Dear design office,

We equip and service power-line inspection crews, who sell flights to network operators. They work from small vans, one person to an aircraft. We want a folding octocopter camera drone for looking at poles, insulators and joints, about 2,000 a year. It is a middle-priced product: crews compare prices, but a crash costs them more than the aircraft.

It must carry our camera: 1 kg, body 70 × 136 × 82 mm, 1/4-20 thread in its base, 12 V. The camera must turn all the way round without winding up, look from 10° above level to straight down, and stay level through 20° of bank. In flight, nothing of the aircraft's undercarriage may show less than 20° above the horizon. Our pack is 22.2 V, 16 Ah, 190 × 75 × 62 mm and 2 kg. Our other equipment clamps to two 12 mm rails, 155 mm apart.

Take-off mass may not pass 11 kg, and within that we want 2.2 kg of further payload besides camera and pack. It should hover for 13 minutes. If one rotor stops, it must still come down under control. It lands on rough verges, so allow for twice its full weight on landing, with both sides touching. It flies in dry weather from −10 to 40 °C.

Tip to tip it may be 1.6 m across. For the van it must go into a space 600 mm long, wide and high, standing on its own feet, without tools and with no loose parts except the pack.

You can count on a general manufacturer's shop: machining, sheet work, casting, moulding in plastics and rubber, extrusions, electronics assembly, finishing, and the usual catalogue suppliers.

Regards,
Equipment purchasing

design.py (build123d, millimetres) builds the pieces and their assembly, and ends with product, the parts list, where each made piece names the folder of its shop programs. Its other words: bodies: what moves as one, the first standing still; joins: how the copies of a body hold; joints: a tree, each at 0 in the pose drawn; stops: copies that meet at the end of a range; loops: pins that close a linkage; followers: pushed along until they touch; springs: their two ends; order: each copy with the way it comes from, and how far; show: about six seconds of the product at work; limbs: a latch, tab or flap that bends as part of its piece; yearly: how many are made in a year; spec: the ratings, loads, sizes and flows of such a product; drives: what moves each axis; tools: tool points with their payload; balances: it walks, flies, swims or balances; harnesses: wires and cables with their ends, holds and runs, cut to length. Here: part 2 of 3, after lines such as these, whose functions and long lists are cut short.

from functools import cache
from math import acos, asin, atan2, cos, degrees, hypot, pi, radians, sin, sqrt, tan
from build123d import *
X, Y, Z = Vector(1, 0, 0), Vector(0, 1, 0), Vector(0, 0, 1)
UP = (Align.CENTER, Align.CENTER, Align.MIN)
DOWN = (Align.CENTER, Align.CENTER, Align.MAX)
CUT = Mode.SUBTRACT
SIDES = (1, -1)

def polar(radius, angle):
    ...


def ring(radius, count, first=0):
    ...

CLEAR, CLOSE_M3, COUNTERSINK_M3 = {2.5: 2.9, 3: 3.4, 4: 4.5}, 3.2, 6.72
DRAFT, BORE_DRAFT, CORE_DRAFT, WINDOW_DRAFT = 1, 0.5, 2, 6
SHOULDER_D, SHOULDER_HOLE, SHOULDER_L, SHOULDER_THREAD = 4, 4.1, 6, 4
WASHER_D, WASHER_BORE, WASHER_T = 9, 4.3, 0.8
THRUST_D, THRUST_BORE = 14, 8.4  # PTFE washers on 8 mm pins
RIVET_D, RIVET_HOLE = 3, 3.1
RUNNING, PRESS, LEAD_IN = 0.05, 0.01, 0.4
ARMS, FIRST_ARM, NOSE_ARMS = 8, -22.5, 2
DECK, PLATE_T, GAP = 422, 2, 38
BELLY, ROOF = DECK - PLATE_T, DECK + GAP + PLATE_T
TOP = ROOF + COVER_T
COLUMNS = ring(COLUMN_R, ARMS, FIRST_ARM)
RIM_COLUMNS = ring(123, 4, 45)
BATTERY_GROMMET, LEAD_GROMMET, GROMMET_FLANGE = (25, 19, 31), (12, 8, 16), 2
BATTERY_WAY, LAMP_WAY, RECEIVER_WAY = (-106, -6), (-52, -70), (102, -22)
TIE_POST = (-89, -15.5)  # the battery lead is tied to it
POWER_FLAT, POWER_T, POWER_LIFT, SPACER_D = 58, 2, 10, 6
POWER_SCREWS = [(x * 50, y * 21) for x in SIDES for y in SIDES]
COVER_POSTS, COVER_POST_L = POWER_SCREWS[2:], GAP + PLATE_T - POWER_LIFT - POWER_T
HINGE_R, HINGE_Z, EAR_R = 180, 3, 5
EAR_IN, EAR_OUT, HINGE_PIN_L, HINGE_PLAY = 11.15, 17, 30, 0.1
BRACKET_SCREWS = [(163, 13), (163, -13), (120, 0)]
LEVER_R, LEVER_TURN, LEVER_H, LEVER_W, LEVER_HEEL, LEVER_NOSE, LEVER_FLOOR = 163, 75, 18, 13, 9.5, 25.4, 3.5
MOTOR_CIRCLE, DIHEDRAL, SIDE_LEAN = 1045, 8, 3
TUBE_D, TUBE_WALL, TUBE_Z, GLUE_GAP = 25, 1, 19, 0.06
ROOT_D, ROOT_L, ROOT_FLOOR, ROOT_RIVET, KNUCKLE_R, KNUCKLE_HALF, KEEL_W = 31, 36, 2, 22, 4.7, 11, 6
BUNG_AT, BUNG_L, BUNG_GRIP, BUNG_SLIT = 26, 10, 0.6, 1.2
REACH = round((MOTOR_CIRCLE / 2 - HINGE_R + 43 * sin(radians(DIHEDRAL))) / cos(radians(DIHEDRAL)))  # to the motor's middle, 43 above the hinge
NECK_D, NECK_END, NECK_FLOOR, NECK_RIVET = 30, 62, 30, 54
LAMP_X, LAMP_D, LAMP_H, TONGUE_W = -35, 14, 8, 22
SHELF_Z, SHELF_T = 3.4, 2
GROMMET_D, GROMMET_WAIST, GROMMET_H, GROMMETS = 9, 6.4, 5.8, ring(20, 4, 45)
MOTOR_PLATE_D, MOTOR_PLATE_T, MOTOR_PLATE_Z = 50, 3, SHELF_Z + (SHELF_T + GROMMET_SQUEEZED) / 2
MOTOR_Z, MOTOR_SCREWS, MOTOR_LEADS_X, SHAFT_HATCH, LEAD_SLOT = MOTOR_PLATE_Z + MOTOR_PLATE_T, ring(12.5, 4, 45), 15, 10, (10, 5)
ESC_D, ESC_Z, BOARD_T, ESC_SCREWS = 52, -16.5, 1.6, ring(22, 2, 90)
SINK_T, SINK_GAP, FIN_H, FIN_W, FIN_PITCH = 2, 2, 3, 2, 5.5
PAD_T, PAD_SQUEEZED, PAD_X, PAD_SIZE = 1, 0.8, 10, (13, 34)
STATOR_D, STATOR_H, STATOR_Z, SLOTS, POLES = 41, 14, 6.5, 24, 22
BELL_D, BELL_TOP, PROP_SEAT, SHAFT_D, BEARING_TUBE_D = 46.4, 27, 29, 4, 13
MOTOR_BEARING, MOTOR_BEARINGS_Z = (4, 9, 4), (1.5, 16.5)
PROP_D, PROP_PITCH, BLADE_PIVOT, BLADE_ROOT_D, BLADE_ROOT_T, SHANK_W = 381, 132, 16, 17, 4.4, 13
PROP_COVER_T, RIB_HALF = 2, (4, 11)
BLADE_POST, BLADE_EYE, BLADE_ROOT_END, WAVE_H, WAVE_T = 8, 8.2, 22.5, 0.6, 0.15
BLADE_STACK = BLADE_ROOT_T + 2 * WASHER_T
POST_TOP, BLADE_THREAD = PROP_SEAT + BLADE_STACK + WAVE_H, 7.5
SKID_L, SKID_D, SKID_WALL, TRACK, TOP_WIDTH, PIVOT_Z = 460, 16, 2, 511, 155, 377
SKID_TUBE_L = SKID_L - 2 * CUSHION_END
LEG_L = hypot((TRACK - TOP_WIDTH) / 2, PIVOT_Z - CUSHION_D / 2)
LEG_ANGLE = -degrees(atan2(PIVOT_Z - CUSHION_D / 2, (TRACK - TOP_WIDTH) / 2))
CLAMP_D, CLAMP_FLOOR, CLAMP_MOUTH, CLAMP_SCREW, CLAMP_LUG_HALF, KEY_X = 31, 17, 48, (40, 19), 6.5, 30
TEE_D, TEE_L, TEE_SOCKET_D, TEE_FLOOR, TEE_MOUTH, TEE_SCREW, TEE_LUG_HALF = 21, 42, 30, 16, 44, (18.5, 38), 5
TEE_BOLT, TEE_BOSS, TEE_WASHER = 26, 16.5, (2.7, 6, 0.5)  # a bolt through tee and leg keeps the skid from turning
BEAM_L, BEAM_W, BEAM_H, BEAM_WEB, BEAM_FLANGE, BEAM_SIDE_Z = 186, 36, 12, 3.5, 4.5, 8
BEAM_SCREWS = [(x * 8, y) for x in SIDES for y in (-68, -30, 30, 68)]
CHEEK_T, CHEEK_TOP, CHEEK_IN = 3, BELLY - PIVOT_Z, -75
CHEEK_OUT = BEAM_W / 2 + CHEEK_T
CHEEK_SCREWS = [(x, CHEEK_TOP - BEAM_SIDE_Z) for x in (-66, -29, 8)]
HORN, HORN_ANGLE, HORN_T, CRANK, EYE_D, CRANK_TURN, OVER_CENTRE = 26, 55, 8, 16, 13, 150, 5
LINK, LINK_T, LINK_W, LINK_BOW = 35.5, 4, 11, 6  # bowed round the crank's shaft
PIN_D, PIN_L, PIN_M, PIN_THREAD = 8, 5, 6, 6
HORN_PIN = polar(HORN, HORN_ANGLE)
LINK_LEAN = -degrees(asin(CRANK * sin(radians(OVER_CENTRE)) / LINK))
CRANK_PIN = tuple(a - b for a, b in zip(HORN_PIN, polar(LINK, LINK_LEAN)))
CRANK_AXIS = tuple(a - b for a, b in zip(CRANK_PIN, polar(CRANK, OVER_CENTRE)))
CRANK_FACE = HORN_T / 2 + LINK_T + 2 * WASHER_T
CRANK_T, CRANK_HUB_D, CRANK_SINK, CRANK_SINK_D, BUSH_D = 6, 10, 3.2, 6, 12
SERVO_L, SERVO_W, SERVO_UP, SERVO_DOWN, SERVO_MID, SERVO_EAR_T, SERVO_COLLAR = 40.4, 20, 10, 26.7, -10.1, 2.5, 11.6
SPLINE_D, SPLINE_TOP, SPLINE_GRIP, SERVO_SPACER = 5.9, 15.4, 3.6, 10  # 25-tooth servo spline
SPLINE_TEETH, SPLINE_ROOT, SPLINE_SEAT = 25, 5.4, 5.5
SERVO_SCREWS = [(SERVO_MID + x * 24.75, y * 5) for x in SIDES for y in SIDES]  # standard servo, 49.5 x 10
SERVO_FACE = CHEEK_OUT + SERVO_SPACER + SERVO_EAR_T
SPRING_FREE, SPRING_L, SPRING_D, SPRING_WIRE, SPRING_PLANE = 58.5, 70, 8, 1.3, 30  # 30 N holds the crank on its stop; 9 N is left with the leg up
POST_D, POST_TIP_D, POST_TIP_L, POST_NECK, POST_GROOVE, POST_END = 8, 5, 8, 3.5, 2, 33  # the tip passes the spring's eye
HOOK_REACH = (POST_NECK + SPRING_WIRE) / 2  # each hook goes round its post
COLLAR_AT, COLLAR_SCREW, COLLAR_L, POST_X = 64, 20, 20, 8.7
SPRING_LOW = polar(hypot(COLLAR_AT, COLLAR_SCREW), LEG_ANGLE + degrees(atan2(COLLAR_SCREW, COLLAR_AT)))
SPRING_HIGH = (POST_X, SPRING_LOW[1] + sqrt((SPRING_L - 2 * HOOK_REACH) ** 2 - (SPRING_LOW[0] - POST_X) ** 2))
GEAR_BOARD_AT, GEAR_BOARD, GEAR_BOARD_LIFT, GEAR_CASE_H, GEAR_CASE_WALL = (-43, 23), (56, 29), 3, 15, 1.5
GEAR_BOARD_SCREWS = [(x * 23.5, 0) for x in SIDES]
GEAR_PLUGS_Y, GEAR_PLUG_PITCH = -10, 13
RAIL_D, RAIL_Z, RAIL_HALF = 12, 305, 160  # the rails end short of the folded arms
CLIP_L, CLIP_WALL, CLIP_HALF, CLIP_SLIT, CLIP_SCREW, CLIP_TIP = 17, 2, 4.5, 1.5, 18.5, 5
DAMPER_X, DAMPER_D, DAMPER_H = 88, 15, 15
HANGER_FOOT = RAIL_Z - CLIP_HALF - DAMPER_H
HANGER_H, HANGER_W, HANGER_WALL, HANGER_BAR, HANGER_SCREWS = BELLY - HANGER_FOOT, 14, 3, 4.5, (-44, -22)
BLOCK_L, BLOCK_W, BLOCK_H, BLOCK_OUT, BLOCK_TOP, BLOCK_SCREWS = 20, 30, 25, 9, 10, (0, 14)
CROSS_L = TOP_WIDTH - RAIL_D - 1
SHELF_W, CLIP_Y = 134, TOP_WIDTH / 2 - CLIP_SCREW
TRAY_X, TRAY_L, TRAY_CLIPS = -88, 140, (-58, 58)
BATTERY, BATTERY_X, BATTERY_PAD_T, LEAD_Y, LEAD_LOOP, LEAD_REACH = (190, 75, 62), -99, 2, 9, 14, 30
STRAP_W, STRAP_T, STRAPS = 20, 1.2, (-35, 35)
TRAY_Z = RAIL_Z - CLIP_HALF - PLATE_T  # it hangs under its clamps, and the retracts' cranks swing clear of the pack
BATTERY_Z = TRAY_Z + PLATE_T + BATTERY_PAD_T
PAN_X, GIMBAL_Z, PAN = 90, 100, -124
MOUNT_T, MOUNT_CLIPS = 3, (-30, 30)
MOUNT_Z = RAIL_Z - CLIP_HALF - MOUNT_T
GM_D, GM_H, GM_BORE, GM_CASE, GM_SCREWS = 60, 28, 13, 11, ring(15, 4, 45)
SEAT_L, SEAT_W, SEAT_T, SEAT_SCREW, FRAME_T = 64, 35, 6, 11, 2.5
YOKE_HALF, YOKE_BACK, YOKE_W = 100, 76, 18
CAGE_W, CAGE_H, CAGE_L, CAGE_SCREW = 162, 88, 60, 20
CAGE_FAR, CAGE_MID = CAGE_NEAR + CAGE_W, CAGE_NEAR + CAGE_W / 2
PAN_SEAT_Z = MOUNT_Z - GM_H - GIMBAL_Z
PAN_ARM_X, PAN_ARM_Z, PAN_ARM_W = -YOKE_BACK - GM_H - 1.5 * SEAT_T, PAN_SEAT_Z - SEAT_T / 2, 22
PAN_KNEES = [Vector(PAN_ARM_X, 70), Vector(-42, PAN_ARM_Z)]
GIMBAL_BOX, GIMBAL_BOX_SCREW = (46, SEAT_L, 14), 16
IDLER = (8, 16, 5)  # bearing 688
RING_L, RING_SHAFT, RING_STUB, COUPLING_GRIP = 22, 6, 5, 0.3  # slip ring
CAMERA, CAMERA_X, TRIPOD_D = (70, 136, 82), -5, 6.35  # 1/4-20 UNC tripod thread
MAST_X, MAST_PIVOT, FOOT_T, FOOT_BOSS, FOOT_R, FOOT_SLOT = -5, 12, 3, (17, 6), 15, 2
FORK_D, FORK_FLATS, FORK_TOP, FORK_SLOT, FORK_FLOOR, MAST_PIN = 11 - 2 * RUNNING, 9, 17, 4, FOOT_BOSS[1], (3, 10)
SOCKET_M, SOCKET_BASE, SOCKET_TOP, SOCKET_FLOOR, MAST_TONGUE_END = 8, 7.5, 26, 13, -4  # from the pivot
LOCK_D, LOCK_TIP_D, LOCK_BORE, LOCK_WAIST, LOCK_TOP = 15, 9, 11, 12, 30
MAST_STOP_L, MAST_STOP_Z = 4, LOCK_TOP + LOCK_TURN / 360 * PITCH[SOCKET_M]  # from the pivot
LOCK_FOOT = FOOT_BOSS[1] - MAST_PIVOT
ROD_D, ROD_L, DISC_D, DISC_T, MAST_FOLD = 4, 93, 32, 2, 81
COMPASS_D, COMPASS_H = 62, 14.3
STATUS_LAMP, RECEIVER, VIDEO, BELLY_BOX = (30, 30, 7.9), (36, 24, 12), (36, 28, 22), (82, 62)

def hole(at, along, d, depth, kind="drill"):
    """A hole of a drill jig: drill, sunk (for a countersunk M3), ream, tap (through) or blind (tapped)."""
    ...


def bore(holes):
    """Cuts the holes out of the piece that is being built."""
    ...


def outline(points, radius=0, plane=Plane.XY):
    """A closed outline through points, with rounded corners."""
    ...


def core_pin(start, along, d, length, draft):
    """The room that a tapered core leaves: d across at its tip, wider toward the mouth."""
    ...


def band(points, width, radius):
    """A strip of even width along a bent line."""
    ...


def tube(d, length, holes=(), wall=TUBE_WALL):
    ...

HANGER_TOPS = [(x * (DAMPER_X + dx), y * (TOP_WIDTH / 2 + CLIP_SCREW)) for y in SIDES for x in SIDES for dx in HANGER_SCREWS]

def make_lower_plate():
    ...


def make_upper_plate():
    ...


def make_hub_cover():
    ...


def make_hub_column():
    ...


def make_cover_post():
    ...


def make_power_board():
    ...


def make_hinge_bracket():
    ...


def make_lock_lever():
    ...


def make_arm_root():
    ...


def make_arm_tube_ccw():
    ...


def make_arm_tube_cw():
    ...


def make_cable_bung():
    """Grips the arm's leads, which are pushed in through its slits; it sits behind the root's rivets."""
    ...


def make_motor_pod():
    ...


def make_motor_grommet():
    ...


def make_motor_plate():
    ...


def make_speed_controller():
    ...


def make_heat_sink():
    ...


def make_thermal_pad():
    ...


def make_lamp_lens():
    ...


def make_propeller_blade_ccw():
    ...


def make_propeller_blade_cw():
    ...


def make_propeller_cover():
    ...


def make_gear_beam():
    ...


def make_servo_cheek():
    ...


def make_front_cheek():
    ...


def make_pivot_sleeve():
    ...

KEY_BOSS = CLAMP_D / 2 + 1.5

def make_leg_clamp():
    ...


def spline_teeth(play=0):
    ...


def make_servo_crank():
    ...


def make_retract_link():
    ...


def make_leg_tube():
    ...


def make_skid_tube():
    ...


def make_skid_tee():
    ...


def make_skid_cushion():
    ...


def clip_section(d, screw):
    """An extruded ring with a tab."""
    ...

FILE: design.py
def clip(d, screw, length, holes):
    """Slit through its tab, which one screw draws shut."""
    with BuildPart() as part:
        extrude(clip_section(d, screw), length / 2, both=True)
        Box(screw + CLIP_TIP, CLIP_SLIT, length, align=(Align.MIN, Align.CENTER, Align.CENTER), mode=CUT)
        bore(holes)
    return part.part


COLLAR_HOLES = [hole((COLLAR_SCREW, CLIP_HALF, 0), -Y, CLEAR[3], 2 * CLIP_HALF + 1)]


def make_spring_collar():
    return clip(TUBE_D, COLLAR_SCREW, COLLAR_L, COLLAR_HOLES)


LONG_POST, SHORT_POST, LONG_POST_THREAD, SHORT_POST_THREAD = POST_END - CLIP_HALF, POST_END - CHEEK_OUT, 9, 6


def spring_post(length, thread):
    with BuildPart() as post:
        Cylinder(POST_D / 2, length - POST_TIP_L, align=UP)
        Cylinder(POST_TIP_D / 2, length, align=UP)
        with BuildSketch(Plane.XY.offset(length - POST_END + SPRING_PLANE)):
            Circle(POST_D)
            Circle(POST_NECK / 2, mode=CUT)
        extrude(amount=POST_GROOVE / 2, both=True, mode=CUT)  # groove for the spring's hook
        bore([hole((0, 0, 0), Z, 3, thread, "blind")])
    return post.part


def make_leg_spring_post():
    return spring_post(LONG_POST, LONG_POST_THREAD)


def make_cheek_spring_post():
    return spring_post(SHORT_POST, SHORT_POST_THREAD)


def make_leg_spring():
    with BuildPart() as spring:
        with BuildSketch():
            Circle(SPRING_D / 2)
            Circle(SPRING_D / 2 - SPRING_WIRE, mode=CUT)
        extrude(amount=SPRING_L)
    return spring.part


def make_gear_board():
    with BuildPart() as board:
        with BuildSketch():
            RectangleRounded(*GEAR_BOARD, 2)
            with Locations(*GEAR_BOARD_SCREWS):
                Circle(CLEAR[3] / 2, mode=CUT)
        extrude(amount=BOARD_T)
    return board.part


GEAR_CASE_INSIDE = [side + 1.2 for side in GEAR_BOARD]


def gear_case_room():
    with BuildPart() as room:
        with BuildSketch():
            RectangleRounded(*GEAR_CASE_INSIDE, 2.5)
        extrude(amount=GEAR_CASE_H - GEAR_CASE_WALL, taper=DRAFT)
        for x, y in GEAR_BOARD_SCREWS:
            add(core_pin((x, y, GEAR_BOARD_LIFT + BOARD_T), Z, 6.2, GEAR_CASE_H, DRAFT), mode=CUT)  # boss
            add(core_pin((x, y, GEAR_CASE_H), -Z, CLEAR[3], GEAR_CASE_H - 1, BORE_DRAFT))
    return room.part


def make_gear_board_case():
    with BuildPart() as case:
        with BuildSketch():
            RectangleRounded(*[side + 2 * GEAR_CASE_WALL for side in GEAR_CASE_INSIDE], 4)
        extrude(amount=GEAR_CASE_H, taper=DRAFT)
        fillet(case.edges().group_by(Axis.Z)[-1], 1.5)
        add(gear_case_room(), mode=CUT)
        with BuildSketch(Plane.XY.offset(GEAR_CASE_H)):
            with Locations((0, GEAR_PLUGS_Y + 0.5)):
                RectangleRounded(42, 7, 1)  # the three plugs
        extrude(amount=-GEAR_CASE_WALL, mode=CUT)
        split(bisect_by=Plane.XY.offset(0.3))  # the rim stays clear, so that the bosses clamp the board
    return case.part


# ---------------------------------------------------------------- payload rails

@cache
def hanger_moulding():
    back, toe = -11, 9
    lean = lambda y: -23 - 32 * y / HANGER_H
    levels = [6, 36, 66, 98, HANGER_H - HANGER_BAR + HANGER_WALL]
    with BuildPart() as hanger:
        extrude(outline([(toe, 0), (back, 0), (back, HANGER_H), (lean(HANGER_H), HANGER_H), (lean(-HANGER_BAR), -HANGER_BAR), (toe, -HANGER_BAR)], 1.5), HANGER_W / 2, both=True, taper=BORE_DRAFT)
        for low, high in zip([-1, *levels[1:]], [level - HANGER_WALL for level in levels[1:]]):
            window = outline([(back - HANGER_WALL, low), (back - HANGER_WALL, high), (lean(high) + HANGER_WALL, high), (lean(low) + HANGER_WALL, low)], 2)
            for s in SIDES:
                extrude(Pos(0, 0, s * HANGER_W / 2) * window, HANGER_W / 2, dir=Z * -s, taper=BORE_DRAFT, mode=CUT)
    return hanger.part


HANGER_HOLES = [hole((0, -HANGER_BAR, 0), Y, CLEAR[4], HANGER_BAR + 1), *[hole((x, HANGER_H, 0), -Y, CLEAR[3], HANGER_BAR + 1) for x in HANGER_SCREWS]]


def make_rail_hanger():
    with BuildPart() as hanger:
        add(hanger_moulding())
        bore(HANGER_HOLES)
    return hanger.part


RAIL_CLAMP_HOLES = [hole((CLIP_SCREW, CLIP_HALF, 0), -Y, CLEAR[3], CLIP_HALF), hole((CLIP_SCREW, -CLIP_HALF, 0), Y, 3, CLIP_HALF + 1.5, "tap")]
DAMPER_CLAMP_HOLES = [hole((CLIP_SCREW, CLIP_HALF, 0), -Y, CLEAR[4], 2 * CLIP_HALF + 1)]


def make_rail_clamp():
    return clip(RAIL_D, CLIP_SCREW, CLIP_L, RAIL_CLAMP_HOLES)


def make_damper_clamp():
    return clip(RAIL_D, CLIP_SCREW, CLIP_L, DAMPER_CLAMP_HOLES)


def make_rail_tube():
    return tube(RAIL_D, 2 * RAIL_HALF)


def make_cross_tube():
    return tube(RAIL_D, CROSS_L)


BLOCK_MID = (0, BLOCK_W / 2 - BLOCK_OUT, BLOCK_TOP - BLOCK_H / 2)
BLOCK_HOLES = [hole((BLOCK_L / 2, 0, 0), -X, RAIL_D + 0.1, BLOCK_L + 1), hole((0, BLOCK_W - BLOCK_OUT, 0), -Y, RAIL_D + 0.1, BLOCK_W - BLOCK_OUT - 0.5),
               *[hole((0, y, BLOCK_TOP), -Z, 3, BLOCK_TOP - 4, "tap") for y in BLOCK_SCREWS],
               *[hole((BLOCK_L / 2, y, BLOCK_TOP - BLOCK_H + 4), -X, CLEAR[3], BLOCK_L + 1) for y in BLOCK_SCREWS]]


def make_corner_block():
    with BuildPart() as block:
        with BuildSketch(Plane(BLOCK_MID, Y, X)):
            RectangleRounded(BLOCK_W, BLOCK_H, 2)
        extrude(amount=BLOCK_L / 2, both=True)
        bore(BLOCK_HOLES)
    return block.part


TRAY_SCREWS = [(x, s * CLIP_Y) for s in SIDES for x in TRAY_CLIPS]


def make_battery_tray():
    with BuildPart() as tray:
        with BuildSketch():
            RectangleRounded(TRAY_L, SHELF_W, 6)
            with Locations(*TRAY_SCREWS):
                Circle(CLEAR[3] / 2, mode=CUT)
            with Locations(*[(x, s * (BATTERY[1] / 2 + 2)) for x in STRAPS for s in SIDES]):
                SlotOverall(STRAP_W + 6, 4, mode=CUT)
            with Locations(*[(x * 24, s * 54) for x in SIDES for s in SIDES]):
                SlotOverall(40, 12, mode=CUT)
            RectangleRounded(36, 50, 6, mode=CUT)
        extrude(amount=PLATE_T)
    return tray.part


BATTERY_PAD = (TRAY_L - 10, BATTERY[1] - 5, 5)


def make_battery_pad():
    with BuildPart() as pad:
        with BuildSketch():
            RectangleRounded(*BATTERY_PAD)
        extrude(amount=BATTERY_PAD_T)
    return pad.part


# ---------------------------------------------------------------- gimbal

MOUNT_SCREWS = [(x, s * CLIP_Y) for s in SIDES for x in MOUNT_CLIPS]


def make_gimbal_mount_plate():
    back, front = MOUNT_CLIPS[0] - 9, MOUNT_CLIPS[1] + 9
    with BuildPart() as plate:
        with BuildSketch():
            with Locations(((back + front) / 2, 0)):
                RectangleRounded(front - back, SHELF_W, 6)
                with Locations(*[(0, s * 42) for s in SIDES]):
                    RectangleRounded(44, 26, 8, mode=CUT)
            Circle(GM_BORE / 2, mode=CUT)
            with Locations(*MOUNT_SCREWS, *GM_SCREWS):
                Circle(CLEAR[3] / 2, mode=CUT)
        extrude(amount=MOUNT_T)
    return plate.part


def edge_holes(half_length, half_pitch):
    return [hole((x * half_pitch, s * half_length, SEAT_T / 2), Y * -s, 3, 7, "blind") for s in SIDES for x in SIDES]


MOTOR_FACE_HOLES = [hole((0, 0, SEAT_T), -Z, GM_BORE, SEAT_T + 1), *[hole((x, y, SEAT_T), -Z, CLEAR[3], SEAT_T + 1) for x, y in GM_SCREWS]]
MOTOR_SEAT_HOLES = MOTOR_FACE_HOLES + edge_holes(SEAT_L / 2, SEAT_SCREW)
BEARING_SEAT_HOLES = [hole((0, 0, SEAT_T), -Z, IDLER[1] + GLUE_GAP / 2, SEAT_T + 1, "ream"), *edge_holes(SEAT_L / 2, SEAT_SCREW)]
CAGE_EDGE_HOLES = edge_holes(CAGE_H / 2, CAGE_SCREW)


def seat(holes):
    with BuildPart() as part:
        Box(SEAT_W, SEAT_L, SEAT_T, align=UP)
        bore(holes)
    return part.part


def make_motor_seat():
    return seat(MOTOR_SEAT_HOLES)


def make_bearing_seat():
    return seat(BEARING_SEAT_HOLES)


PAN_MID, PAN_WAY = (PAN_KNEES[0] + PAN_KNEES[1]) / 2, (PAN_KNEES[1] - PAN_KNEES[0]).normalized()
PAN_ARM_SCREWS = [p for s in SIDES for p in ((PAN_ARM_X, s * SEAT_SCREW), (s * SEAT_SCREW, PAN_ARM_Z), tuple(PAN_MID + PAN_WAY * s * GIMBAL_BOX_SCREW)[:2])]


def make_pan_arm_plate():
    with BuildPart() as plate:
        with BuildSketch():
            add(band([(PAN_ARM_X, -20), *PAN_KNEES, (20, PAN_ARM_Z)], PAN_ARM_W, 8))
            with Locations(*PAN_ARM_SCREWS):
                Circle(CLEAR[3] / 2, mode=CUT)
            with Locations((PAN_ARM_X, 42)):
                SlotOverall(40, 8, rotation=90, mode=CUT)
        extrude(amount=FRAME_T / 2, both=True)
    return plate.part


YOKE_X, YOKE_Y = -YOKE_BACK - SEAT_T / 2, YOKE_HALF + SEAT_T / 2
YOKE_SCREWS = [p for s in SIDES for p in ((YOKE_X, s * SEAT_SCREW), (s * SEAT_SCREW, YOKE_Y), (s * SEAT_SCREW, -YOKE_Y))]


def make_roll_yoke_plate():
    half = [(20, YOKE_Y), (-58, YOKE_Y), (YOKE_X, 72)]
    with BuildPart() as plate:
        with BuildSketch():
            add(band(half + [(x, -y) for x, y in half[::-1]], YOKE_W, 7))
            with Locations(*YOKE_SCREWS):
                Circle(CLEAR[3] / 2, mode=CUT)
            with Locations(*[(-35, s * YOKE_Y) for s in SIDES]):
                SlotOverall(26, 5, mode=CUT)
        extrude(amount=FRAME_T / 2, both=True)
    return plate.part


def cage_cheek_outline():
    with BuildSketch() as cheek:
        RectangleRounded(CAGE_L, CAGE_H, 4)
        with Locations(*[(0, s * 30) for s in SIDES]):
            RectangleRounded(28, 16, 5, mode=CUT)
    return cheek.sketch


def make_cage_cheek():
    with BuildPart() as cheek:
        extrude(cage_cheek_outline(), SEAT_T)
        bore(MOTOR_FACE_HOLES + CAGE_EDGE_HOLES)
    return cheek.part


CAGE_SCREWS = [(x * CAGE_SCREW, s * (CAGE_W - SEAT_T) / 2) for s in SIDES for x in SIDES]


def make_cage_plate():
    with BuildPart() as plate:
        with BuildSketch():
            RectangleRounded(CAGE_L, CAGE_W + 4, 5)
            with Locations(*CAGE_SCREWS):
                Circle(CLEAR[3] / 2, mode=CUT)
            SlotOverall(24, 6.6, mode=CUT)  # the camera's 1/4-20 screw slides here for balance
            with Locations(*[(0, s * 46) for s in SIDES]):
                RectangleRounded(32, 48, 8, mode=CUT)
        extrude(amount=FRAME_T / 2, both=True)
    return plate.part


TRUNNION_SPIGOT, TRUNNION_FLANGE, TRUNNION_SHOULDER, TRUNNION_GAP = GM_BORE - GLUE_GAP, 16, 10, YOKE_HALF - CAGE_FAR
JOURNAL = IDLER[0] + PRESS / 2
TRUNNION = [(TRUNNION_SPIGOT / 2 - LEAD_IN, -SEAT_T), (TRUNNION_SPIGOT / 2, LEAD_IN - SEAT_T), (TRUNNION_SPIGOT / 2, 0), (TRUNNION_FLANGE / 2, 0), (TRUNNION_FLANGE / 2, TRUNNION_GAP - 1), (TRUNNION_SHOULDER / 2, TRUNNION_GAP - 1),
            (TRUNNION_SHOULDER / 2, TRUNNION_GAP), (JOURNAL / 2, TRUNNION_GAP), (JOURNAL / 2, TRUNNION_GAP + SEAT_T - LEAD_IN), (JOURNAL / 2 - LEAD_IN, TRUNNION_GAP + SEAT_T)]


def make_tilt_trunnion():
    with BuildPart() as trunnion:
        revolve(outline([(0, TRUNNION[0][1]), *TRUNNION, (0, TRUNNION[-1][1])], plane=Plane.XZ), Axis.Z)
    return trunnion.part


COUPLING_L = MOUNT_T + GM_H + SEAT_T - RING_L - 1


def funnel(wide, narrow, neck):
    with BuildPart() as part:
        revolve(outline([(0, 0), (wide / 2, 0), (wide / 2 - 0.05, 4), (narrow / 2 + 0.1, neck), (narrow / 2, COUPLING_L), (0, COUPLING_L)], plane=Plane.XZ), Axis.Z)
    return part.part


def coupling_bore():
    return funnel(GM_BORE - 4, RING_SHAFT - COUPLING_GRIP, 7.5)


def make_slip_ring_coupling():
    """A soft sleeve in the motor seat's bore, which turns the slip ring's rotor and gives sideways."""
    with BuildPart() as coupling:
        add(funnel(GM_BORE + COUPLING_GRIP, RING_SHAFT + 2, 8))
        add(coupling_bore(), mode=CUT)
    return coupling.part


# ---------------------------------------------------------------- mast

MAST_FOOT_HOLES = [hole((FORK_D / 2, 0, MAST_PIVOT), -X, MAST_PIN[0], FORK_D + 1)]


def make_mast_foot():
    with BuildPart() as foot:
        with BuildSketch() as cross:
            for s in SIDES:
                SlotCenterToCenter(2 * FOOT_R, 7, rotation=45 * s)
            Circle(9.5)
            fillet(cross.vertices().filter_by(lambda v: hypot(v.X, v.Y) < 10 and abs(v.Y) > 1), 2.5)
            with PolarLocations(FOOT_R - FOOT_SLOT / 2, 4, 45):
                SlotCenterToCenter(FOOT_SLOT, CLEAR[2.5], mode=CUT)
        extrude(amount=FOOT_T)
        Cylinder(FOOT_BOSS[0] / 2, FOOT_BOSS[1], align=UP)
        with BuildSketch():
            Circle(FORK_D / 2)
            Rectangle(FORK_FLATS, FORK_D, mode=Mode.INTERSECT)
        extrude(amount=FORK_TOP)
        with Locations((0, 0, FORK_FLOOR)):
            Box(FORK_SLOT, 2 * FORK_D, FORK_TOP, align=UP, mode=CUT)
        bore(MAST_FOOT_HOLES)
    return foot.part


MAST_SOCKET = [(SOCKET_M / 2 - 0.8, SOCKET_TOP), (SOCKET_M / 2, SOCKET_TOP - 0.8), (SOCKET_M / 2, MAST_TONGUE_END)]
MAST_TONGUE_T = FORK_SLOT - 2 * RUNNING
MAST_SOCKET_HOLES = [hole((MAST_TONGUE_T / 2, 0, 0), -X, MAST_PIN[0] + 2 * RUNNING, FORK_SLOT + 1)]


def make_mast_socket():
    with BuildPart() as socket:
        revolve(outline([(0, SOCKET_TOP), *MAST_SOCKET, (0, MAST_TONGUE_END)], plane=Plane.XZ), Axis.Z)
        with Locations(*[(s * MAST_TONGUE_T, 0, SOCKET_BASE) for s in SIDES]):
            Box(MAST_TONGUE_T, LOCK_D, LOCK_D, align=DOWN, mode=CUT)
        bore([hole((0, 0, SOCKET_TOP), -Z, ROD_D + 0.1, SOCKET_TOP - SOCKET_FLOOR), *MAST_SOCKET_HOLES])
    return socket.part


MAST_LOCK = [(LOCK_TIP_D / 2, LOCK_TOP), (LOCK_D / 2, LOCK_WAIST), (LOCK_D / 2, LOCK_FOOT)]
LOCK_CORE, LOCK_THREAD = 6.8, SOCKET_TOP + 0.5


def make_mast_lock():
    with BuildPart() as lock:
        revolve(outline([(0, LOCK_TOP), *MAST_LOCK, (0, LOCK_FOOT)], plane=Plane.XZ), Axis.Z)
        bore([hole((0, 0, LOCK_FOOT), Z, d, z - LOCK_FOOT) for d, z in ((LOCK_CORE, LOCK_TOP), (SOCKET_M, LOCK_THREAD), (LOCK_BORE, SOCKET_BASE))])
    return lock.part


def make_mast_rod():
    with BuildPart() as rod:
        Cylinder(ROD_D / 2, ROD_L, align=UP)
    return rod.part


def make_mast_stop():
    return tube(LOCK_TIP_D, MAST_STOP_L, wall=(LOCK_TIP_D - ROD_D - GLUE_GAP) / 2)


def make_mast_disc():
    with BuildPart() as disc:
        Cylinder(DISC_D / 2, DISC_T, align=UP)
        add(core_pin((0, 0, -9), Z, 7.5, 9, 3))
        add(core_pin((0, 0, 0), -Z, ROD_D + GLUE_GAP, 9, BORE_DRAFT), mode=CUT)
    return disc.part


# ---------------------------------------------------------------- bought parts

def screw(head_d, head_h, key, shank, dome=False):
    """A socket screw; shank lists the diameter of each step and how far below the head it ends."""
    with BuildPart() as part:
        Cylinder(head_d / 2, head_h, align=UP)
        rim = part.edges().sort_by(Axis.Z)[-1]
        fillet(rim, 0.8 * head_h) if dome else chamfer(rim, 0.1 * head_h)
        for d, length in shank:
            Cylinder(d / 2, length, align=DOWN)
        with BuildSketch(Plane.XY.offset(head_h)):
            RegularPolygon(key / 2, 6, major_radius=False)
        extrude(amount=-0.55 * head_h, mode=CUT)
    return part.part


@cache
def make_cap_screw(d, length):  # ISO 4762
    return screw(1.5 * d + 1 if d > 2.5 else 4.5, d, {2.5: 2, 3: 2.5, 4: 3}[d], [(d, length)])


@cache
def make_button_screw(d, length):  # ISO 7380
    return screw(1.9 * d, 0.55 * d, {3: 2, 4: 2.5}[d], [(d, length)], dome=True)


@cache
def make_shoulder_screw(shoulder):
    return screw(7, 2.5, 2, [(SHOULDER_D, shoulder), (3, shoulder + SHOULDER_THREAD)])


def make_motor_screw():  # ISO 10642
    head = COUNTERSINK_M3 / 2
    with BuildPart() as part:
        Cone(1.5, head, head - 1.5, align=DOWN)
        Cylinder(1.5, 6, align=DOWN)
        with BuildSketch():
            RegularPolygon(1, 6, major_radius=False)
        extrude(amount=-1.1, mode=CUT)
    return part.part


def make_link_screw():
    return screw(12, 3, 4, [(PIN_D - RUNNING, PIN_L), (PIN_M, PIN_L + PIN_THREAD)])


def make_sink_screw():
    with BuildPart() as part:
        revolve(outline([(0, -13), (0.3, -13), (1.45, -10.7), (1.45, 0), (2.75, 0), (2.75, 1.4), (1.8, 2.4), (0, 2.4)], plane=Plane.XZ), Axis.Z)
        with BuildSketch(Plane.XY.offset(1.2)):
            Rectangle(3, 0.7)
            Rectangle(0.7, 3)
        extrude(amount=2, mode=CUT)
    return part.part


def make_set_screw():
    with BuildPart() as part:
        Cylinder(1.5, 4, align=DOWN)
        chamfer(part.edges().sort_by(Axis.Z)[0], 0.35)
        with BuildSketch():
            RegularPolygon(0.75, 6, major_radius=False)
        extrude(amount=-1.5, mode=CUT)
    return part.part


@cache
def make_lock_nut(d):  # ISO 10511
    flats, hexagon, high = {2.5: (5, 2, 2.75), 3: (5.5, 2.4, 4), 4: (7, 2.9, 5)}[d]
    with BuildPart() as nut:
        with BuildSketch():
            RegularPolygon(flats / 2, 6, major_radius=False)
        extrude(amount=hexagon)
        Cylinder(flats / 2 - 0.3, high, align=UP)
        Cylinder(d / 2, high, align=UP, mode=CUT)
    return nut.part


@cache
def make_sleeve(inside, outside, length):
    """Washers, spacers and the rings of bearings."""
    with BuildPart() as sleeve:
        Cylinder(outside / 2, length, align=UP)
        Cylinder(inside / 2, length, align=UP, mode=CUT)
    return sleeve.part


def make_blade_wave_washer():
    swing = (WAVE_H - WAVE_T) / 2
    rims = [Edge.make_spline([(*polar(d / 2, a), swing + swing * cos(radians(3 * a))) for a in range(0, 360, 10)], periodic=True) for d in (BLADE_EYE, THRUST_D)]
    with BuildPart() as washer:
        extrude(Face.make_surface_from_curves(*rims), WAVE_T, dir=Z)
    return washer.part


def make_mast_pin():  # ISO 8752, as driven in
    d, length = MAST_PIN
    with BuildPart() as pin:
        Cylinder(d / 2, length)
        chamfer(pin.edges().filter_by(GeomType.CIRCLE), 0.3)
        Cylinder(0.3 * d, length, mode=CUT)
        Box(0.12 * d, d, length, align=(Align.CENTER, Align.MAX, Align.CENTER), mode=CUT)
    return pin.part


def make_cable_grommet(hole_d, bore_d, flange_d):
    """z = 0 is the top of the plate."""
    with BuildPart() as grommet:
        with Locations((0, 0, 0), (0, 0, -PLATE_T - GROMMET_FLANGE)):
            Cylinder(flange_d / 2, GROMMET_FLANGE, align=UP)
        Cylinder(hole_d / 2, PLATE_T, align=DOWN)
        Hole(bore_d / 2)
        ends = grommet.edges().filter_by(GeomType.CIRCLE).group_by(Axis.Z)
        fillet(ends[0] + ends[-1], 0.8)
    return grommet.part


def make_blind_rivet(grip):
    r = RIVET_D / 2
    with BuildPart() as rivet:
        revolve(outline([(0, 0.4), (1, 0.4), (1, 1.3), (2, 1.1), (3.15, 0.45), (3.15, 0), (r, 0), (r, -grip - 0.1), (2.15, -grip - 0.25), (2.15, -grip - 1.2), (r, -grip - RIVET_D), (0, -grip - RIVET_D)], plane=Plane.XZ), Axis.Z)
    return rivet.part


def make_crank_bush():
    with BuildPart() as bush:
        Cylinder(BUSH_D / 2, CHEEK_T, align=DOWN)  # as pressed in: it is sold 0.1 over
        Cylinder(9, 1, align=UP)
        Cylinder(CRANK_HUB_D / 2, 3 * CHEEK_T, mode=CUT)
    return bush.part


def make_motor_base():
    with BuildPart() as base:
        with BuildSketch():
            Circle(17.5)
            with Locations(*ring(18, 4)[1:]):
                Circle(6, mode=CUT)
        extrude(amount=4)
        Cylinder(BEARING_TUBE_D / 2, STATOR_Z + STATOR_H, align=UP)
        bore([hole((0, 0, 0), Z, MOTOR_BEARING[1] - 1.5, BELL_TOP), hole((0, 0, 0), Z, MOTOR_BEARING[1], MOTOR_BEARINGS_Z[0] + MOTOR_BEARING[2]),
              hole((0, 0, MOTOR_BEARINGS_Z[1]), Z, *MOTOR_BEARING[1:]), *[hole((x, y, 0), Z, 3, 4) for x, y in MOTOR_SCREWS]])
    return base.part


def make_motor_stator():
    with BuildPart() as stator:
        Cylinder(STATOR_D / 2, STATOR_H)
        with BuildSketch():
            Circle(STATOR_D / 2 - 1.2)
            Circle(12, mode=CUT)
        extrude(amount=STATOR_H / 2 + 1.5, both=True)  # the coils' ends
        with PolarLocations(STATOR_D / 2 - 3, SLOTS):
            Box(8, 0.9, 2 * STATOR_H, mode=CUT)
        Cylinder(BEARING_TUBE_D / 2, STATOR_H, mode=CUT)
    return stator.part


def make_motor_bell():
    yoke, fan = BELL_D / 2 - 1, STATOR_Z + STATOR_H + 2
    with BuildPart() as bell:
        with BuildSketch(Plane.XY.offset(STATOR_Z - 1)):
            Circle(BELL_D / 2)
            Circle(yoke, mode=CUT)
        extrude(amount=fan - STATOR_Z + 1)
        with BuildSketch(Plane.XY.offset(STATOR_Z)):
            with PolarLocations(STATOR_D / 2 + 1.2, POLES):
                Rectangle(1.8, 4.8)  # magnets
        extrude(amount=STATOR_H)
        with BuildSketch(Plane.XY.offset(fan)):
            with PolarLocations(yoke - 3.2, 12, 15):
                Rectangle(8, 2)  # vanes of the cooling fan
        extrude(amount=BELL_TOP - fan - 1)
        with Locations((0, 0, BELL_TOP)):
            Cone(BELL_D / 2, BELL_D / 2 - 1, 1.5, align=DOWN)
        with BuildSketch(Plane.XY.offset(PROP_SEAT)):
            SlotCenterToCenter(2 * BLADE_PIVOT, THRUST_D)
        extrude(amount=BELL_TOP - PROP_SEAT - 1.4)
        with BuildSketch(Plane.XY.offset(PROP_SEAT)):
            with PolarLocations(BLADE_PIVOT, 2):
                Circle(BLADE_POST / 2)
        extrude(amount=POST_TOP - PROP_SEAT)
        with Locations((0, 0, BELL_TOP)):
            Box(2 * RIB_HALF[0], 2 * RIB_HALF[1], PROP_SEAT + BLADE_ROOT_T + WASHER_T - BELL_TOP, align=UP)  # ends the blades' fold
        with Locations((0, 0, MOTOR_BEARINGS_Z[0] - 0.05)):
            Cylinder(SHAFT_D / 2, BELL_TOP - 2, align=UP)
            Cylinder(3, 0.8, align=DOWN)  # the shaft's clip
        with Locations((0, 0, STATOR_Z + STATOR_H + 0.05)):
            Cylinder(3, 4, align=UP)
        bore([hole((x, y, POST_TOP), -Z, 3, BLADE_THREAD) for x, y in ring(BLADE_PIVOT, 2)])
    return bell.part


def make_servo_case():
    with BuildPart() as case:
        with BuildSketch(Plane((SERVO_MID, 0, -SERVO_DOWN))):
            RectangleRounded(SERVO_L, SERVO_W, 1)
        extrude(amount=SERVO_DOWN + SERVO_UP)
        with BuildSketch():
            with Locations((SERVO_MID, 0)):
                RectangleRounded(54.5, SERVO_W - 1, 1.6)
            with Locations(*SERVO_SCREWS):
                Circle(CLEAR[3] / 2, mode=CUT)
        extrude(amount=SERVO_EAR_T)
        Cylinder(6.5, SERVO_COLLAR, align=UP)
        bore([hole((0, 0, SERVO_COLLAR), -Z, SPLINE_D + 0.1, 6)])
    return case.part


def make_servo_output():
    with BuildPart() as output:
        with Locations((0, 0, SPLINE_TOP)):
            Cylinder(SPLINE_ROOT / 2 - 0.1, SPLINE_GRIP, align=DOWN)
        with Locations((0, 0, SERVO_COLLAR)):
            Cylinder((SPLINE_D + RUNNING) / 2, 5.9, align=DOWN)
        extrude(outline(spline_teeth(), plane=Plane.XY.offset(SERVO_COLLAR)), SPLINE_TOP - SERVO_COLLAR - 0.5, dir=Z)
        bore([hole((0, 0, SPLINE_TOP), -Z, 3, 6)])
    return output.part


def make_rail_damper():
    with BuildPart() as damper:
        Cylinder(DAMPER_D / 2, DAMPER_H, align=UP)
        bore([hole((0, 0, 0), Z, 4, 4), hole((0, 0, DAMPER_H), -Z, 4, 4)])
    return damper.part


def make_gimbal_motor_stator():
    with BuildPart() as stator:
        Cylinder(GM_D / 2, GM_CASE, align=UP)  # encoder housing
        chamfer(stator.edges().sort_by(Axis.Z)[0], 1.5)
        Cylinder(GM_D / 2 - 3.2, GM_H - 5.2, align=UP)
        bore([hole((0, 0, 0), Z, GM_BORE + 2.1, GM_H), *[hole((x, y, 0), Z, 3, 5) for x, y in GM_SCREWS]])
    return stator.part


def make_gimbal_motor_rotor():
    r, shaft = GM_D / 2, GM_BORE / 2
    with BuildPart() as rotor:
        revolve(outline([(shaft, 1), (shaft + 1, 1), (shaft + 1, GM_H - 5), (r - 2.8, GM_H - 5), (r - 2.8, GM_CASE + 0.6), (r, GM_CASE + 0.6), (r, GM_H - 2), (r - 2, GM_H), (shaft, GM_H)], plane=Plane.XZ), Axis.Z)
        bore([hole((x, y, GM_H), -Z, 3, 5) for x, y in GM_SCREWS])
    return rotor.part


def make_slip_ring_body():
    with BuildPart() as body:
        Cylinder(11, 2, align=UP)
        Cylinder(GM_BORE / 2 - 0.1, RING_L, align=DOWN)
        bore([hole((0, 0, -RING_L), Z, RING_SHAFT + 0.1, 15)])
    return body.part


def make_slip_ring_rotor():
    with BuildPart() as rotor:
        with Locations((0, 0, -RING_L - RING_STUB)):
            Cylinder(RING_SHAFT / 2, RING_STUB + 14.9, align=UP)
    return rotor.part


def make_module(size, radius=3):
    """The case of a bought electronic unit, standing on z = 0."""
    with BuildPart() as case:
        with BuildSketch():
            RectangleRounded(*size[:2], radius)
        extrude(amount=size[2])
        chamfer(case.edges().group_by(Axis.Z)[-1], 1)
    return case.part


def make_status_lamp():
    with BuildPart() as lamp:
        add(make_module((*STATUS_LAMP[:2], STATUS_LAMP[2] - 2), 6))
        Cone(13, 9, STATUS_LAMP[2], align=UP)
    return lamp.part


def make_radio_receiver():
    with BuildPart() as receiver:
        add(make_module(RECEIVER))
        for s in SIDES:
            with Locations(Plane((RECEIVER[0] / 2 - 4, s * 5, RECEIVER[2] - 2), z_dir=(0.3, s * 0.15, 1))):
                Cylinder(0.8, 80, align=UP)  # aerials
    return receiver.part


def make_video_transmitter():
    with BuildPart() as transmitter:
        add(make_module(VIDEO))
        with Locations((VIDEO[0] / 2 - 8, 0, VIDEO[2])):
            Cone(4, 3, 50, align=UP)  # aerial
    return transmitter.part


GIMBAL_BOX_HOLES = [hole((x * GIMBAL_BOX_SCREW, s * SEAT_L / 2, 0), Y * -s, 3, 7) for x in SIDES for s in SIDES]


def make_gimbal_controller():
    with BuildPart() as case:
        Box(*GIMBAL_BOX)
        fillet(case.edges().filter_by(Axis.Y), 2)
        bore(GIMBAL_BOX_HOLES)
    return case.part


def make_satellite_compass():
    with BuildPart() as compass:
        Cylinder(COMPASS_D / 2, COMPASS_H, align=UP)
        fillet(compass.edges().sort_by(Axis.Z)[-1], 8)
    return compass.part


def make_battery():
    with BuildPart() as pack:
        Box(*BATTERY, align=UP)
        fillet(pack.edges(), 4)
    return pack.part


def make_battery_lead():
    """The pack's own lead, turned forward over its top, with its bullet socket."""
    with BuildPart() as lead:
        with BuildSketch(Plane.YZ):
            with Locations((0, -LEAD_LOOP)):
                Circle(3.1)
        revolve(axis=Axis.Y, revolution_arc=180)
        with Locations(Plane((0, 0, LEAD_LOOP), z_dir=X)):
            Cylinder(5.5, LEAD_REACH, align=UP)
    return lead.part


def make_battery_strap():
    wide, high = BATTERY[1], BATTERY[2] + BATTERY_PAD_T + PLATE_T
    with BuildPart() as strap:
        with BuildSketch(Plane.YZ) as loop:
            Rectangle(wide, high, align=(Align.CENTER, Align.MIN))
            fillet(loop.vertices().group_by(Axis.Y)[-1], 4)
            inside = loop.sketch_local
            offset(amount=STRAP_T)
            add(inside, mode=CUT)
        extrude(amount=STRAP_W / 2, both=True)
    return strap.part


def make_camera():
    front = Plane((CAMERA_X + CAMERA[0] / 2, 0, CAGE_H / 2), Y, X)
    with BuildPart() as camera:
        with Locations((CAMERA_X, 0)):
            Box(*CAMERA, align=UP)
        fillet(camera.edges(), 6)
        for y, d, length in ((8, 58, 40), (-42, 32, 16)):  # daylight and thermal lens
            with Locations(front * Pos(y, -2)):
                Cylinder(d / 2 - 2, length - 8, align=UP)
                with Locations((0, 0, length)):
                    Cylinder(d / 2, 10, align=DOWN)
                    Cone(d / 2 - 6, d / 2 - 2, 4, align=DOWN, mode=CUT)
        bore([hole((0, 0, 0), Z, TRIPOD_D, 7)])
    return camera.part


# ---------------------------------------------------------------- places

def at(origin, z_dir=Z, x_dir=None):
    return Plane(origin=origin, x_dir=x_dir, z_dir=z_dir).location


def spot(place, *point):
    """A point of a placed frame, in the product's frame."""
    return [round(v, 3) for v in (place * Pos(*point)).position]


def way(place, direction):
    return [round(v, 6) for v in (place * Pos(Vector(direction))).position - place.position]


FLIP = Rot(180, 0, 0)

HANDS = [SIDES[k % 2] for k in range(ARMS)]  # odd rotors turn anticlockwise
STATIONS = [Pos(0, 0, DECK) * Rot(0, 0, FIRST_ARM + 360 * k / ARMS) for k in range(ARMS)]
LEVERS = [station * Pos(LEVER_R, 0, ROOF - DECK) for station in STATIONS]
ROOTS = [station * Pos(HINGE_R, 0, HINGE_Z) * Rot(0, -DIHEDRAL, 0) for station in STATIONS]
PODS = [root * Pos(REACH, 0, TUBE_Z) * Rot(hand * SIDE_LEAN, 0, 0) for root, hand in zip(ROOTS, HANDS)]
MOTORS = [pod * Pos(0, 0, MOTOR_Z) for pod in PODS]
BELLS = [motor * Rot(0, 0, 90) for motor in MOTORS]
BLADES = [[bell * Rot(0, 0, turn) * Pos(BLADE_PIVOT, 0, PROP_SEAT + WASHER_T + BLADE_ROOT_T / 2) for turn in (0, 180)] for bell in BELLS]
ALL_BLADES = sum(BLADES, [])


def retract(side, point=(0, 0), x=0, facing=None, turn=0):
    """A frame on the left (1) or right (-1) retract: point in its layout, x fore and aft; its z faces the nose (1) or the tail."""
    out, up = polar(1, turn)
    return at((x, side * (TOP_WIDTH / 2 + point[0]), PIVOT_Z + point[1]), X * (facing or side), (0, side * out, up))


LEGS = [retract(s, turn=LEG_ANGLE) for s in SIDES]
TEES = [leg * at((LEG_L, 0, 0), Y * -s, Z * s) for leg, s in zip(LEGS, SIDES)]
SERVOS = [retract(s, CRANK_AXIS, -SERVO_FACE, 1) for s in SIDES]
SPRING_WAY = (Vector(SPRING_LOW) - Vector(SPRING_HIGH)).normalized()
SPRING_ENDS = [[retract(s, tuple(Vector(post) - SPRING_WAY * end * HOOK_REACH), SPRING_PLANE).position for post, end in ((SPRING_HIGH, 1), (SPRING_LOW, -1))] for s in SIDES]
GEAR_BOX = retract(1, GEAR_BOARD_AT, CHEEK_OUT)
DAMPERS = [Pos(x * DAMPER_X, y * (TOP_WIDTH / 2 + CLIP_SCREW), HANGER_FOOT) * Rot(0, 0, 90 - 90 * x) for y in SIDES for x in SIDES]
BLOCKS = [Pos(RAIL_HALF - BLOCK_L / 2, s * TOP_WIDTH / 2, RAIL_Z) * Rot(0, 0, 90 + 90 * s) for s in SIDES]
TRAY, MOUNT, MAST = Pos(TRAY_X, 0, TRAY_Z), Pos(PAN_X, 0, MOUNT_Z), Pos(MAST_X, 0, TOP)
BATTERY_LEADS = [Pos(BATTERY_X - BATTERY[0] / 2, s * LEAD_Y, BATTERY_Z + BATTERY[2] - 7.5) for s in SIDES]
GIMBAL = Pos(PAN_X, 0, GIMBAL_Z) * Rot(0, 0, PAN)
GIMBAL_MOTORS = [GIMBAL * p for p in (at((0, 0, PAN_SEAT_Z), Z, X), at((-YOKE_BACK - SEAT_T - GM_H, 0, 0), X, Z), at((0, -YOKE_HALF, 0), Y, X))]
GIMBAL_ROTORS = [MOUNT * Pos(0, 0, -GM_H), *GIMBAL_MOTORS[1:]]
MOTOR_SEATS = [*[motor * Pos(0, 0, -SEAT_T) for motor in GIMBAL_MOTORS], GIMBAL_MOTORS[1] * Pos(0, 0, GM_H) * Rot(0, 0, 90)]
PAN_PLATES = [GIMBAL * at((0, s * (SEAT_L + FRAME_T) / 2, 0), -Y, X) for s in SIDES]
YOKE_PLATES = [GIMBAL * Pos(0, 0, s * (SEAT_L + FRAME_T) / 2) for s in SIDES]
CAGE_PLATES = [GIMBAL * Pos(0, CAGE_MID, s * (CAGE_H + FRAME_T) / 2) for s in SIDES]
GIMBAL_CONTROLLER = GIMBAL * at((0, 0, 0), -Y, X) * at(PAN_MID, Z.cross(PAN_WAY), PAN_WAY)
IDLER_SEAT = GIMBAL * at((0, YOKE_HALF, 0), Y, X)


def on_face(plate, side, points):
    """Screws' places on one face of a gimbal plate."""
    return [plate * at((*p, side * FRAME_T / 2), Z * side) for p in points]


def placed(piece, places):
    return [place * piece for place in places]


def each(frames, *places):
    return [frame * place for frame in frames for place in places]


def level(points, z, z_dir=Z):
    return [at((x, y, z), z_dir, X) for x, y in points]


if __name__ == "__main__":
    m3x6, m3x8, m3x10, m3x12, m3x20, m3x25 = [make_button_screw(3, length) for length in (6, 8, 10, 12, 20, 25)]
    root, cover, lens, lead = make_arm_root(), make_propeller_cover(), make_lamp_lens(), make_battery_lead()
    shoulder, washer, nut = make_shoulder_screw(SHOULDER_L), make_sleeve(WASHER_BORE, WASHER_D, WASHER_T), make_lock_nut(3)
    in_root, on_sink = at((ROOT_FLOOR, 0, TUBE_Z), X, Y), Pos(LAMP_X, 0, ESC_Z - SINK_GAP)
    thrust_washer, on_blades = make_sleeve(THRUST_BORE, THRUST_D, WASHER_T), Pos(0, 0, POST_TOP)
    assembly = Compound(children=[
        Pos(0, 0, BELLY) * make_lower_plate(),  # Lower plate-1
        Pos(0, 0, DECK + GAP) * make_upper_plate(),  # Upper plate-1
        Pos(0, 0, ROOF) * make_hub_cover(),  # Hub cover-1
        *placed(make_hub_column(), level(COLUMNS + RIM_COLUMNS, DECK)),  # Hub column
        *placed(make_cover_post(), level(COVER_POSTS, ROOF - COVER_POST_L)),  # Cover post
        Pos(*TIE_POST, DECK) * make_cover_post(),  # Tie post-1
        at((*TIE_POST, BELLY), -Z) * m3x10,  # Tie post screw-1
        *placed(m3x10, level(COLUMNS + RIM_COLUMNS, BELLY, -Z) + level(RIM_COLUMNS, ROOF) + level(COLUMNS + COVER_POSTS, TOP)),  # Column screw
        Pos(*BATTERY_WAY, DECK) * make_cable_grommet(*BATTERY_GROMMET),  # Battery grommet-1
        *placed(make_cable_grommet(*LEAD_GROMMET), level([LAMP_WAY, RECEIVER_WAY], DECK)),  # Lead grommet
        *placed(make_hinge_bracket(), STATIONS),  # Hinge bracket
        *placed(m3x8, each(STATIONS, *level(BRACKET_SCREWS, -PLATE_T, -Z)) + each(STATIONS, *level(BRACKET_SCREWS, ROOF - DECK))),  # Bracket screw
        *placed(make_lock_lever(), LEVERS),  # Lock lever
        *placed(make_sleeve(WASHER_BORE, WASHER_D, 0.5), each(LEVERS, Pos(0, 0, LEVER_FLOOR))),  # Lever wave washer
        *placed(shoulder, each(LEVERS, Pos(0, 0, SHOULDER_L - PLATE_T))),  # Lever screw
        Pos(0, 0, DECK + POWER_LIFT) * make_power_board(),  # Power board-1
        *placed(make_sleeve(3, SPACER_D, POWER_LIFT), level(POWER_SCREWS, DECK)),  # Board spacer
        *placed(m3x6, level(POWER_SCREWS[:2], BELLY, -Z) + level(POWER_SCREWS[:2], DECK + POWER_LIFT + POWER_T)),  # Board screw
        *placed(m3x20, level(COVER_POSTS, BELLY, -Z)),  # Cover post screw

        *placed(make_shoulder_screw(HINGE_PIN_L), each(STATIONS, at((HINGE_R, EAR_OUT + HINGE_PLAY, HINGE_Z), Y))),  # Hinge screw
        *placed(root, ROOTS[:NOSE_ARMS]),  # Red arm root
        *placed(root, ROOTS[NOSE_ARMS:]),  # Arm root
        *placed(make_arm_tube_ccw(), each(ROOTS[::2], in_root)),  # Arm tube CCW
        *placed(make_arm_tube_cw(), each(ROOTS[1::2], in_root)),  # Arm tube CW
        *placed(make_blind_rivet((ROOT_D - TUBE_D) / 2 + TUBE_WALL), each(ROOTS, *[at((ROOT_RIVET, s * ROOT_D / 2, TUBE_Z), Y * s) for s in SIDES])),  # Root rivet
        *placed(make_cable_bung(), each(ROOTS, at((BUNG_AT, 0, TUBE_Z), X, Y))),  # Cable bung
        *placed(make_motor_pod(), PODS),  # Motor pod
        *placed(make_blind_rivet((NECK_D - TUBE_D) / 2 + TUBE_WALL), each(PODS, *[at((-NECK_RIVET, 0, s * NECK_D / 2), Z * s) for s in SIDES])),  # Pod rivet
        *placed(make_motor_grommet(), each(PODS, *level(GROMMETS, SHELF_Z + SHELF_T / 2))),  # Motor grommet
        *placed(make_motor_plate(), each(PODS, Pos(0, 0, MOTOR_PLATE_Z))),  # Motor plate
        *placed(washer, each(PODS, *level(GROMMETS, MOTOR_PLATE_Z - SHOULDER_L))),  # Grommet washer
        *placed(shoulder, each(PODS, *level(GROMMETS, MOTOR_PLATE_Z - SHOULDER_L, -Z))),  # Grommet screw
        *placed(make_motor_base(), MOTORS),  # Motor base
        *placed(make_motor_stator(), each(MOTORS, Pos(0, 0, STATOR_Z + STATOR_H / 2))),  # Motor stator
        *placed(make_sleeve(SHAFT_D + RUNNING, *MOTOR_BEARING[1:]), each(MOTORS, *[Pos(0, 0, z) for z in MOTOR_BEARINGS_Z])),  # Motor bearing
        *placed(make_motor_bell(), BELLS),  # Motor bell
        *placed(make_motor_screw(), each(PODS, *level(MOTOR_SCREWS, MOTOR_PLATE_Z, -Z))),  # Motor screw
        *placed(make_speed_controller(), each(PODS, Pos(0, 0, ESC_Z))),  # Speed controller
        *placed(make_thermal_pad(), each(PODS, Pos(PAD_X, 0, ESC_Z - PAD_SQUEEZED))),  # Thermal pad
        *placed(make_heat_sink(), each(PODS, Pos(0, 0, ESC_Z - SINK_GAP))),  # Heat sink
        *placed(lens, each(PODS[:NOSE_ARMS], on_sink)),  # Red lamp lens
        *placed(lens, each(PODS[NOSE_ARMS:], on_sink)),  # Lamp lens
        *placed(make_sink_screw(), each(PODS, *level(ESC_SCREWS, ESC_Z - SINK_GAP - SINK_T, -Z))),  # Sink screw
        *placed(make_propeller_blade_ccw(), sum(BLADES[::2], [])),  # Propeller blade CCW
        *placed(make_propeller_blade_cw(), sum(BLADES[1::2], [])),  # Propeller blade CW
        *placed(thrust_washer, each(ALL_BLADES, Pos(0, 0, -BLADE_ROOT_T / 2 - WASHER_T), Pos(0, 0, BLADE_ROOT_T / 2))),  # Blade washer
        *placed(make_blade_wave_washer(), each(ALL_BLADES, Pos(0, 0, BLADE_STACK / 2))),  # Blade wave washer
        *placed(cover, each(BELLS[:NOSE_ARMS], on_blades)),  # Red propeller cover
        *placed(cover, each(BELLS[NOSE_ARMS:], on_blades)),  # Propeller cover
        *placed(make_cap_screw(3, 8), each(BELLS, *level(ring(BLADE_PIVOT, 2), POST_TOP + PROP_COVER_T))),  # Blade screw

        Pos(0, 0, BELLY) * make_gear_beam(),  # Gear beam-1
        *placed(m3x6, level(BEAM_SCREWS, DECK)),  # Beam screw
        *placed(make_servo_cheek(), [retract(s, x=CHEEK_T / 2 - CHEEK_OUT) for s in SIDES]),  # Servo cheek
        *placed(make_front_cheek(), [retract(s, x=CHEEK_OUT - CHEEK_T / 2) for s in SIDES]),  # Front cheek
        *placed(m3x8, [retract(s, p, face * CHEEK_OUT, face) for s in SIDES for face in SIDES for p in CHEEK_SCREWS]),  # Cheek screw
        *placed(make_pivot_sleeve(), [retract(s, x=-BEAM_W / 2, facing=1) for s in SIDES]),  # Pivot sleeve
        *placed(make_button_screw(4, 10), [retract(s, x=face * CHEEK_OUT, facing=face) for s in SIDES for face in SIDES]),  # Sleeve screw
        *placed(make_servo_case(), SERVOS),  # Servo case
        *placed(make_servo_output(), [retract(s, CRANK_AXIS, -SERVO_FACE, 1, OVER_CENTRE) for s in SIDES]),  # Servo output
        *placed(make_sleeve(3.2, SPACER_D, SERVO_SPACER), each(SERVOS, *level(SERVO_SCREWS, SERVO_EAR_T))),  # Servo spacer
        *placed(m3x20, each(SERVOS, *level(SERVO_SCREWS, SERVO_FACE - BEAM_W / 2))),  # Servo screw
        *placed(nut, each(each(SERVOS, *level(SERVO_SCREWS, 0, -Z)), Rot(0, 0, 30))),  # Servo nut
        *placed(make_crank_bush(), [retract(s, CRANK_AXIS, face * BEAM_W / 2, -face) for s in SIDES for face in SIDES]),  # Crank bush
        *placed(make_servo_crank(), [retract(s, CRANK_AXIS, -CRANK_FACE, -1, OVER_CENTRE) for s in SIDES]),  # Servo crank
        *placed(m3x10, [retract(s, CRANK_AXIS, -CRANK_FACE - CRANK_SINK, 1) for s in SIDES]),  # Crank screw
        *placed(make_retract_link(), [retract(s, CRANK_PIN, WASHER_T + LINK_T / 2 - CRANK_FACE, turn=LINK_LEAN) for s in SIDES]),  # Retract link
        *placed(make_link_screw(), [retract(s, *pin) for s in SIDES for pin in ((CRANK_PIN, PIN_L - CRANK_FACE, 1), (HORN_PIN, -HORN_T / 2 - PIN_L, -1))]),  # Link screw
        *placed(thrust_washer, [retract(s, *pin) for s in SIDES for pin in ((CRANK_PIN, -CRANK_FACE, 1), (HORN_PIN, -HORN_T / 2, -1))]),  # Link washer
        *placed(make_leg_clamp(), LEGS),  # Leg clamp
        *placed(m3x12, each(LEGS, Pos(*CLAMP_SCREW, CLAMP_LUG_HALF))),  # Leg clamp screw
        *placed(m3x6, each(LEGS, Pos(KEY_X, 0, KEY_BOSS))),  # Leg key screw
        *placed(make_leg_tube(), each(LEGS, at((CLAMP_FLOOR, 0, 0), X, Y))),  # Leg tube
        *placed(make_skid_tee(), TEES),  # Skid tee
        *placed(make_sleeve(*TEE_WASHER), each(TEES, *[at((*TEE_SCREW, s * TEE_LUG_HALF), Z * s) for s in SIDES])),  # Tee washer
        *placed(make_cap_screw(2.5, 16), each(TEES, Pos(*TEE_SCREW, TEE_LUG_HALF + TEE_WASHER[2]))),  # Tee screw
        *placed(make_lock_nut(2.5), each(TEES, Pos(*TEE_SCREW, -TEE_LUG_HALF - TEE_WASHER[2]) * FLIP * Rot(0, 0, 30))),  # Tee nut
        *placed(make_button_screw(4, 40), each(TEES, Pos(0, TEE_BOLT, TEE_BOSS))),  # Tee bolt
        *placed(make_lock_nut(4), each(TEES, Pos(0, TEE_BOLT, -TEE_BOSS) * FLIP)),  # Tee bolt nut
        *placed(make_skid_tube(), each(TEES, at((-SKID_TUBE_L / 2, 0, 0), X))),  # Skid tube
        *placed(make_skid_cushion(), each(TEES, *[at((s * SKID_L / 2, 0, 0), X * -s) for s in SIDES])),  # Skid cushion
        *placed(make_spring_collar(), each(LEGS, at((COLLAR_AT, 0, 0), X, Y))),  # Spring collar
        *placed(make_button_screw(3, 16), [retract(s, SPRING_LOW, -CLIP_HALF, -1) for s in SIDES]),  # Collar screw
        *placed(make_leg_spring_post(), [retract(s, SPRING_LOW, CLIP_HALF, 1) for s in SIDES]),  # Leg spring post
        *placed(make_cheek_spring_post(), [retract(s, SPRING_HIGH, CHEEK_OUT, 1) for s in SIDES]),  # Cheek spring post
        *placed(m3x8, [retract(s, SPRING_HIGH, BEAM_W / 2, -1) for s in SIDES]),  # Post screw
        *placed(make_leg_spring(), [at(high, low - high, X.cross(low - high)) for high, low in SPRING_ENDS]),  # Leg spring
        GEAR_BOX * Pos(0, 0, GEAR_BOARD_LIFT) * make_gear_board(),  # Gear board-1
        GEAR_BOX * make_gear_board_case(),  # Gear board case-1
        *placed(make_sleeve(3.2, SPACER_D, GEAR_BOARD_LIFT), each([GEAR_BOX], *level(GEAR_BOARD_SCREWS, 0))),  # Case spacer
        *placed(m3x25, each([GEAR_BOX], *level(GEAR_BOARD_SCREWS, GEAR_CASE_H))),  # Case screw
        *placed(nut, each([GEAR_BOX], *level(GEAR_BOARD_SCREWS, -CHEEK_T, -Z))),  # Case nut

        *placed(make_rail_hanger(), each(DAMPERS, Rot(90, 0, 0))),  # Rail hanger
        *placed(m3x12, level(HANGER_TOPS, DECK)),  # Hanger screw
        *placed(nut, level(HANGER_TOPS, BELLY - HANGER_BAR, -Z)),  # Hanger nut
        *placed(make_rail_damper(), DAMPERS),  # Rail damper
        *placed(make_button_screw(4, 8), each(DAMPERS, Pos(0, 0, -HANGER_BAR) * FLIP)),  # Damper screw
        *placed(make_damper_clamp(), [at((x * DAMPER_X, y * TOP_WIDTH / 2, RAIL_Z), X * y, Y * y) for y in SIDES for x in SIDES]),  # Damper clamp
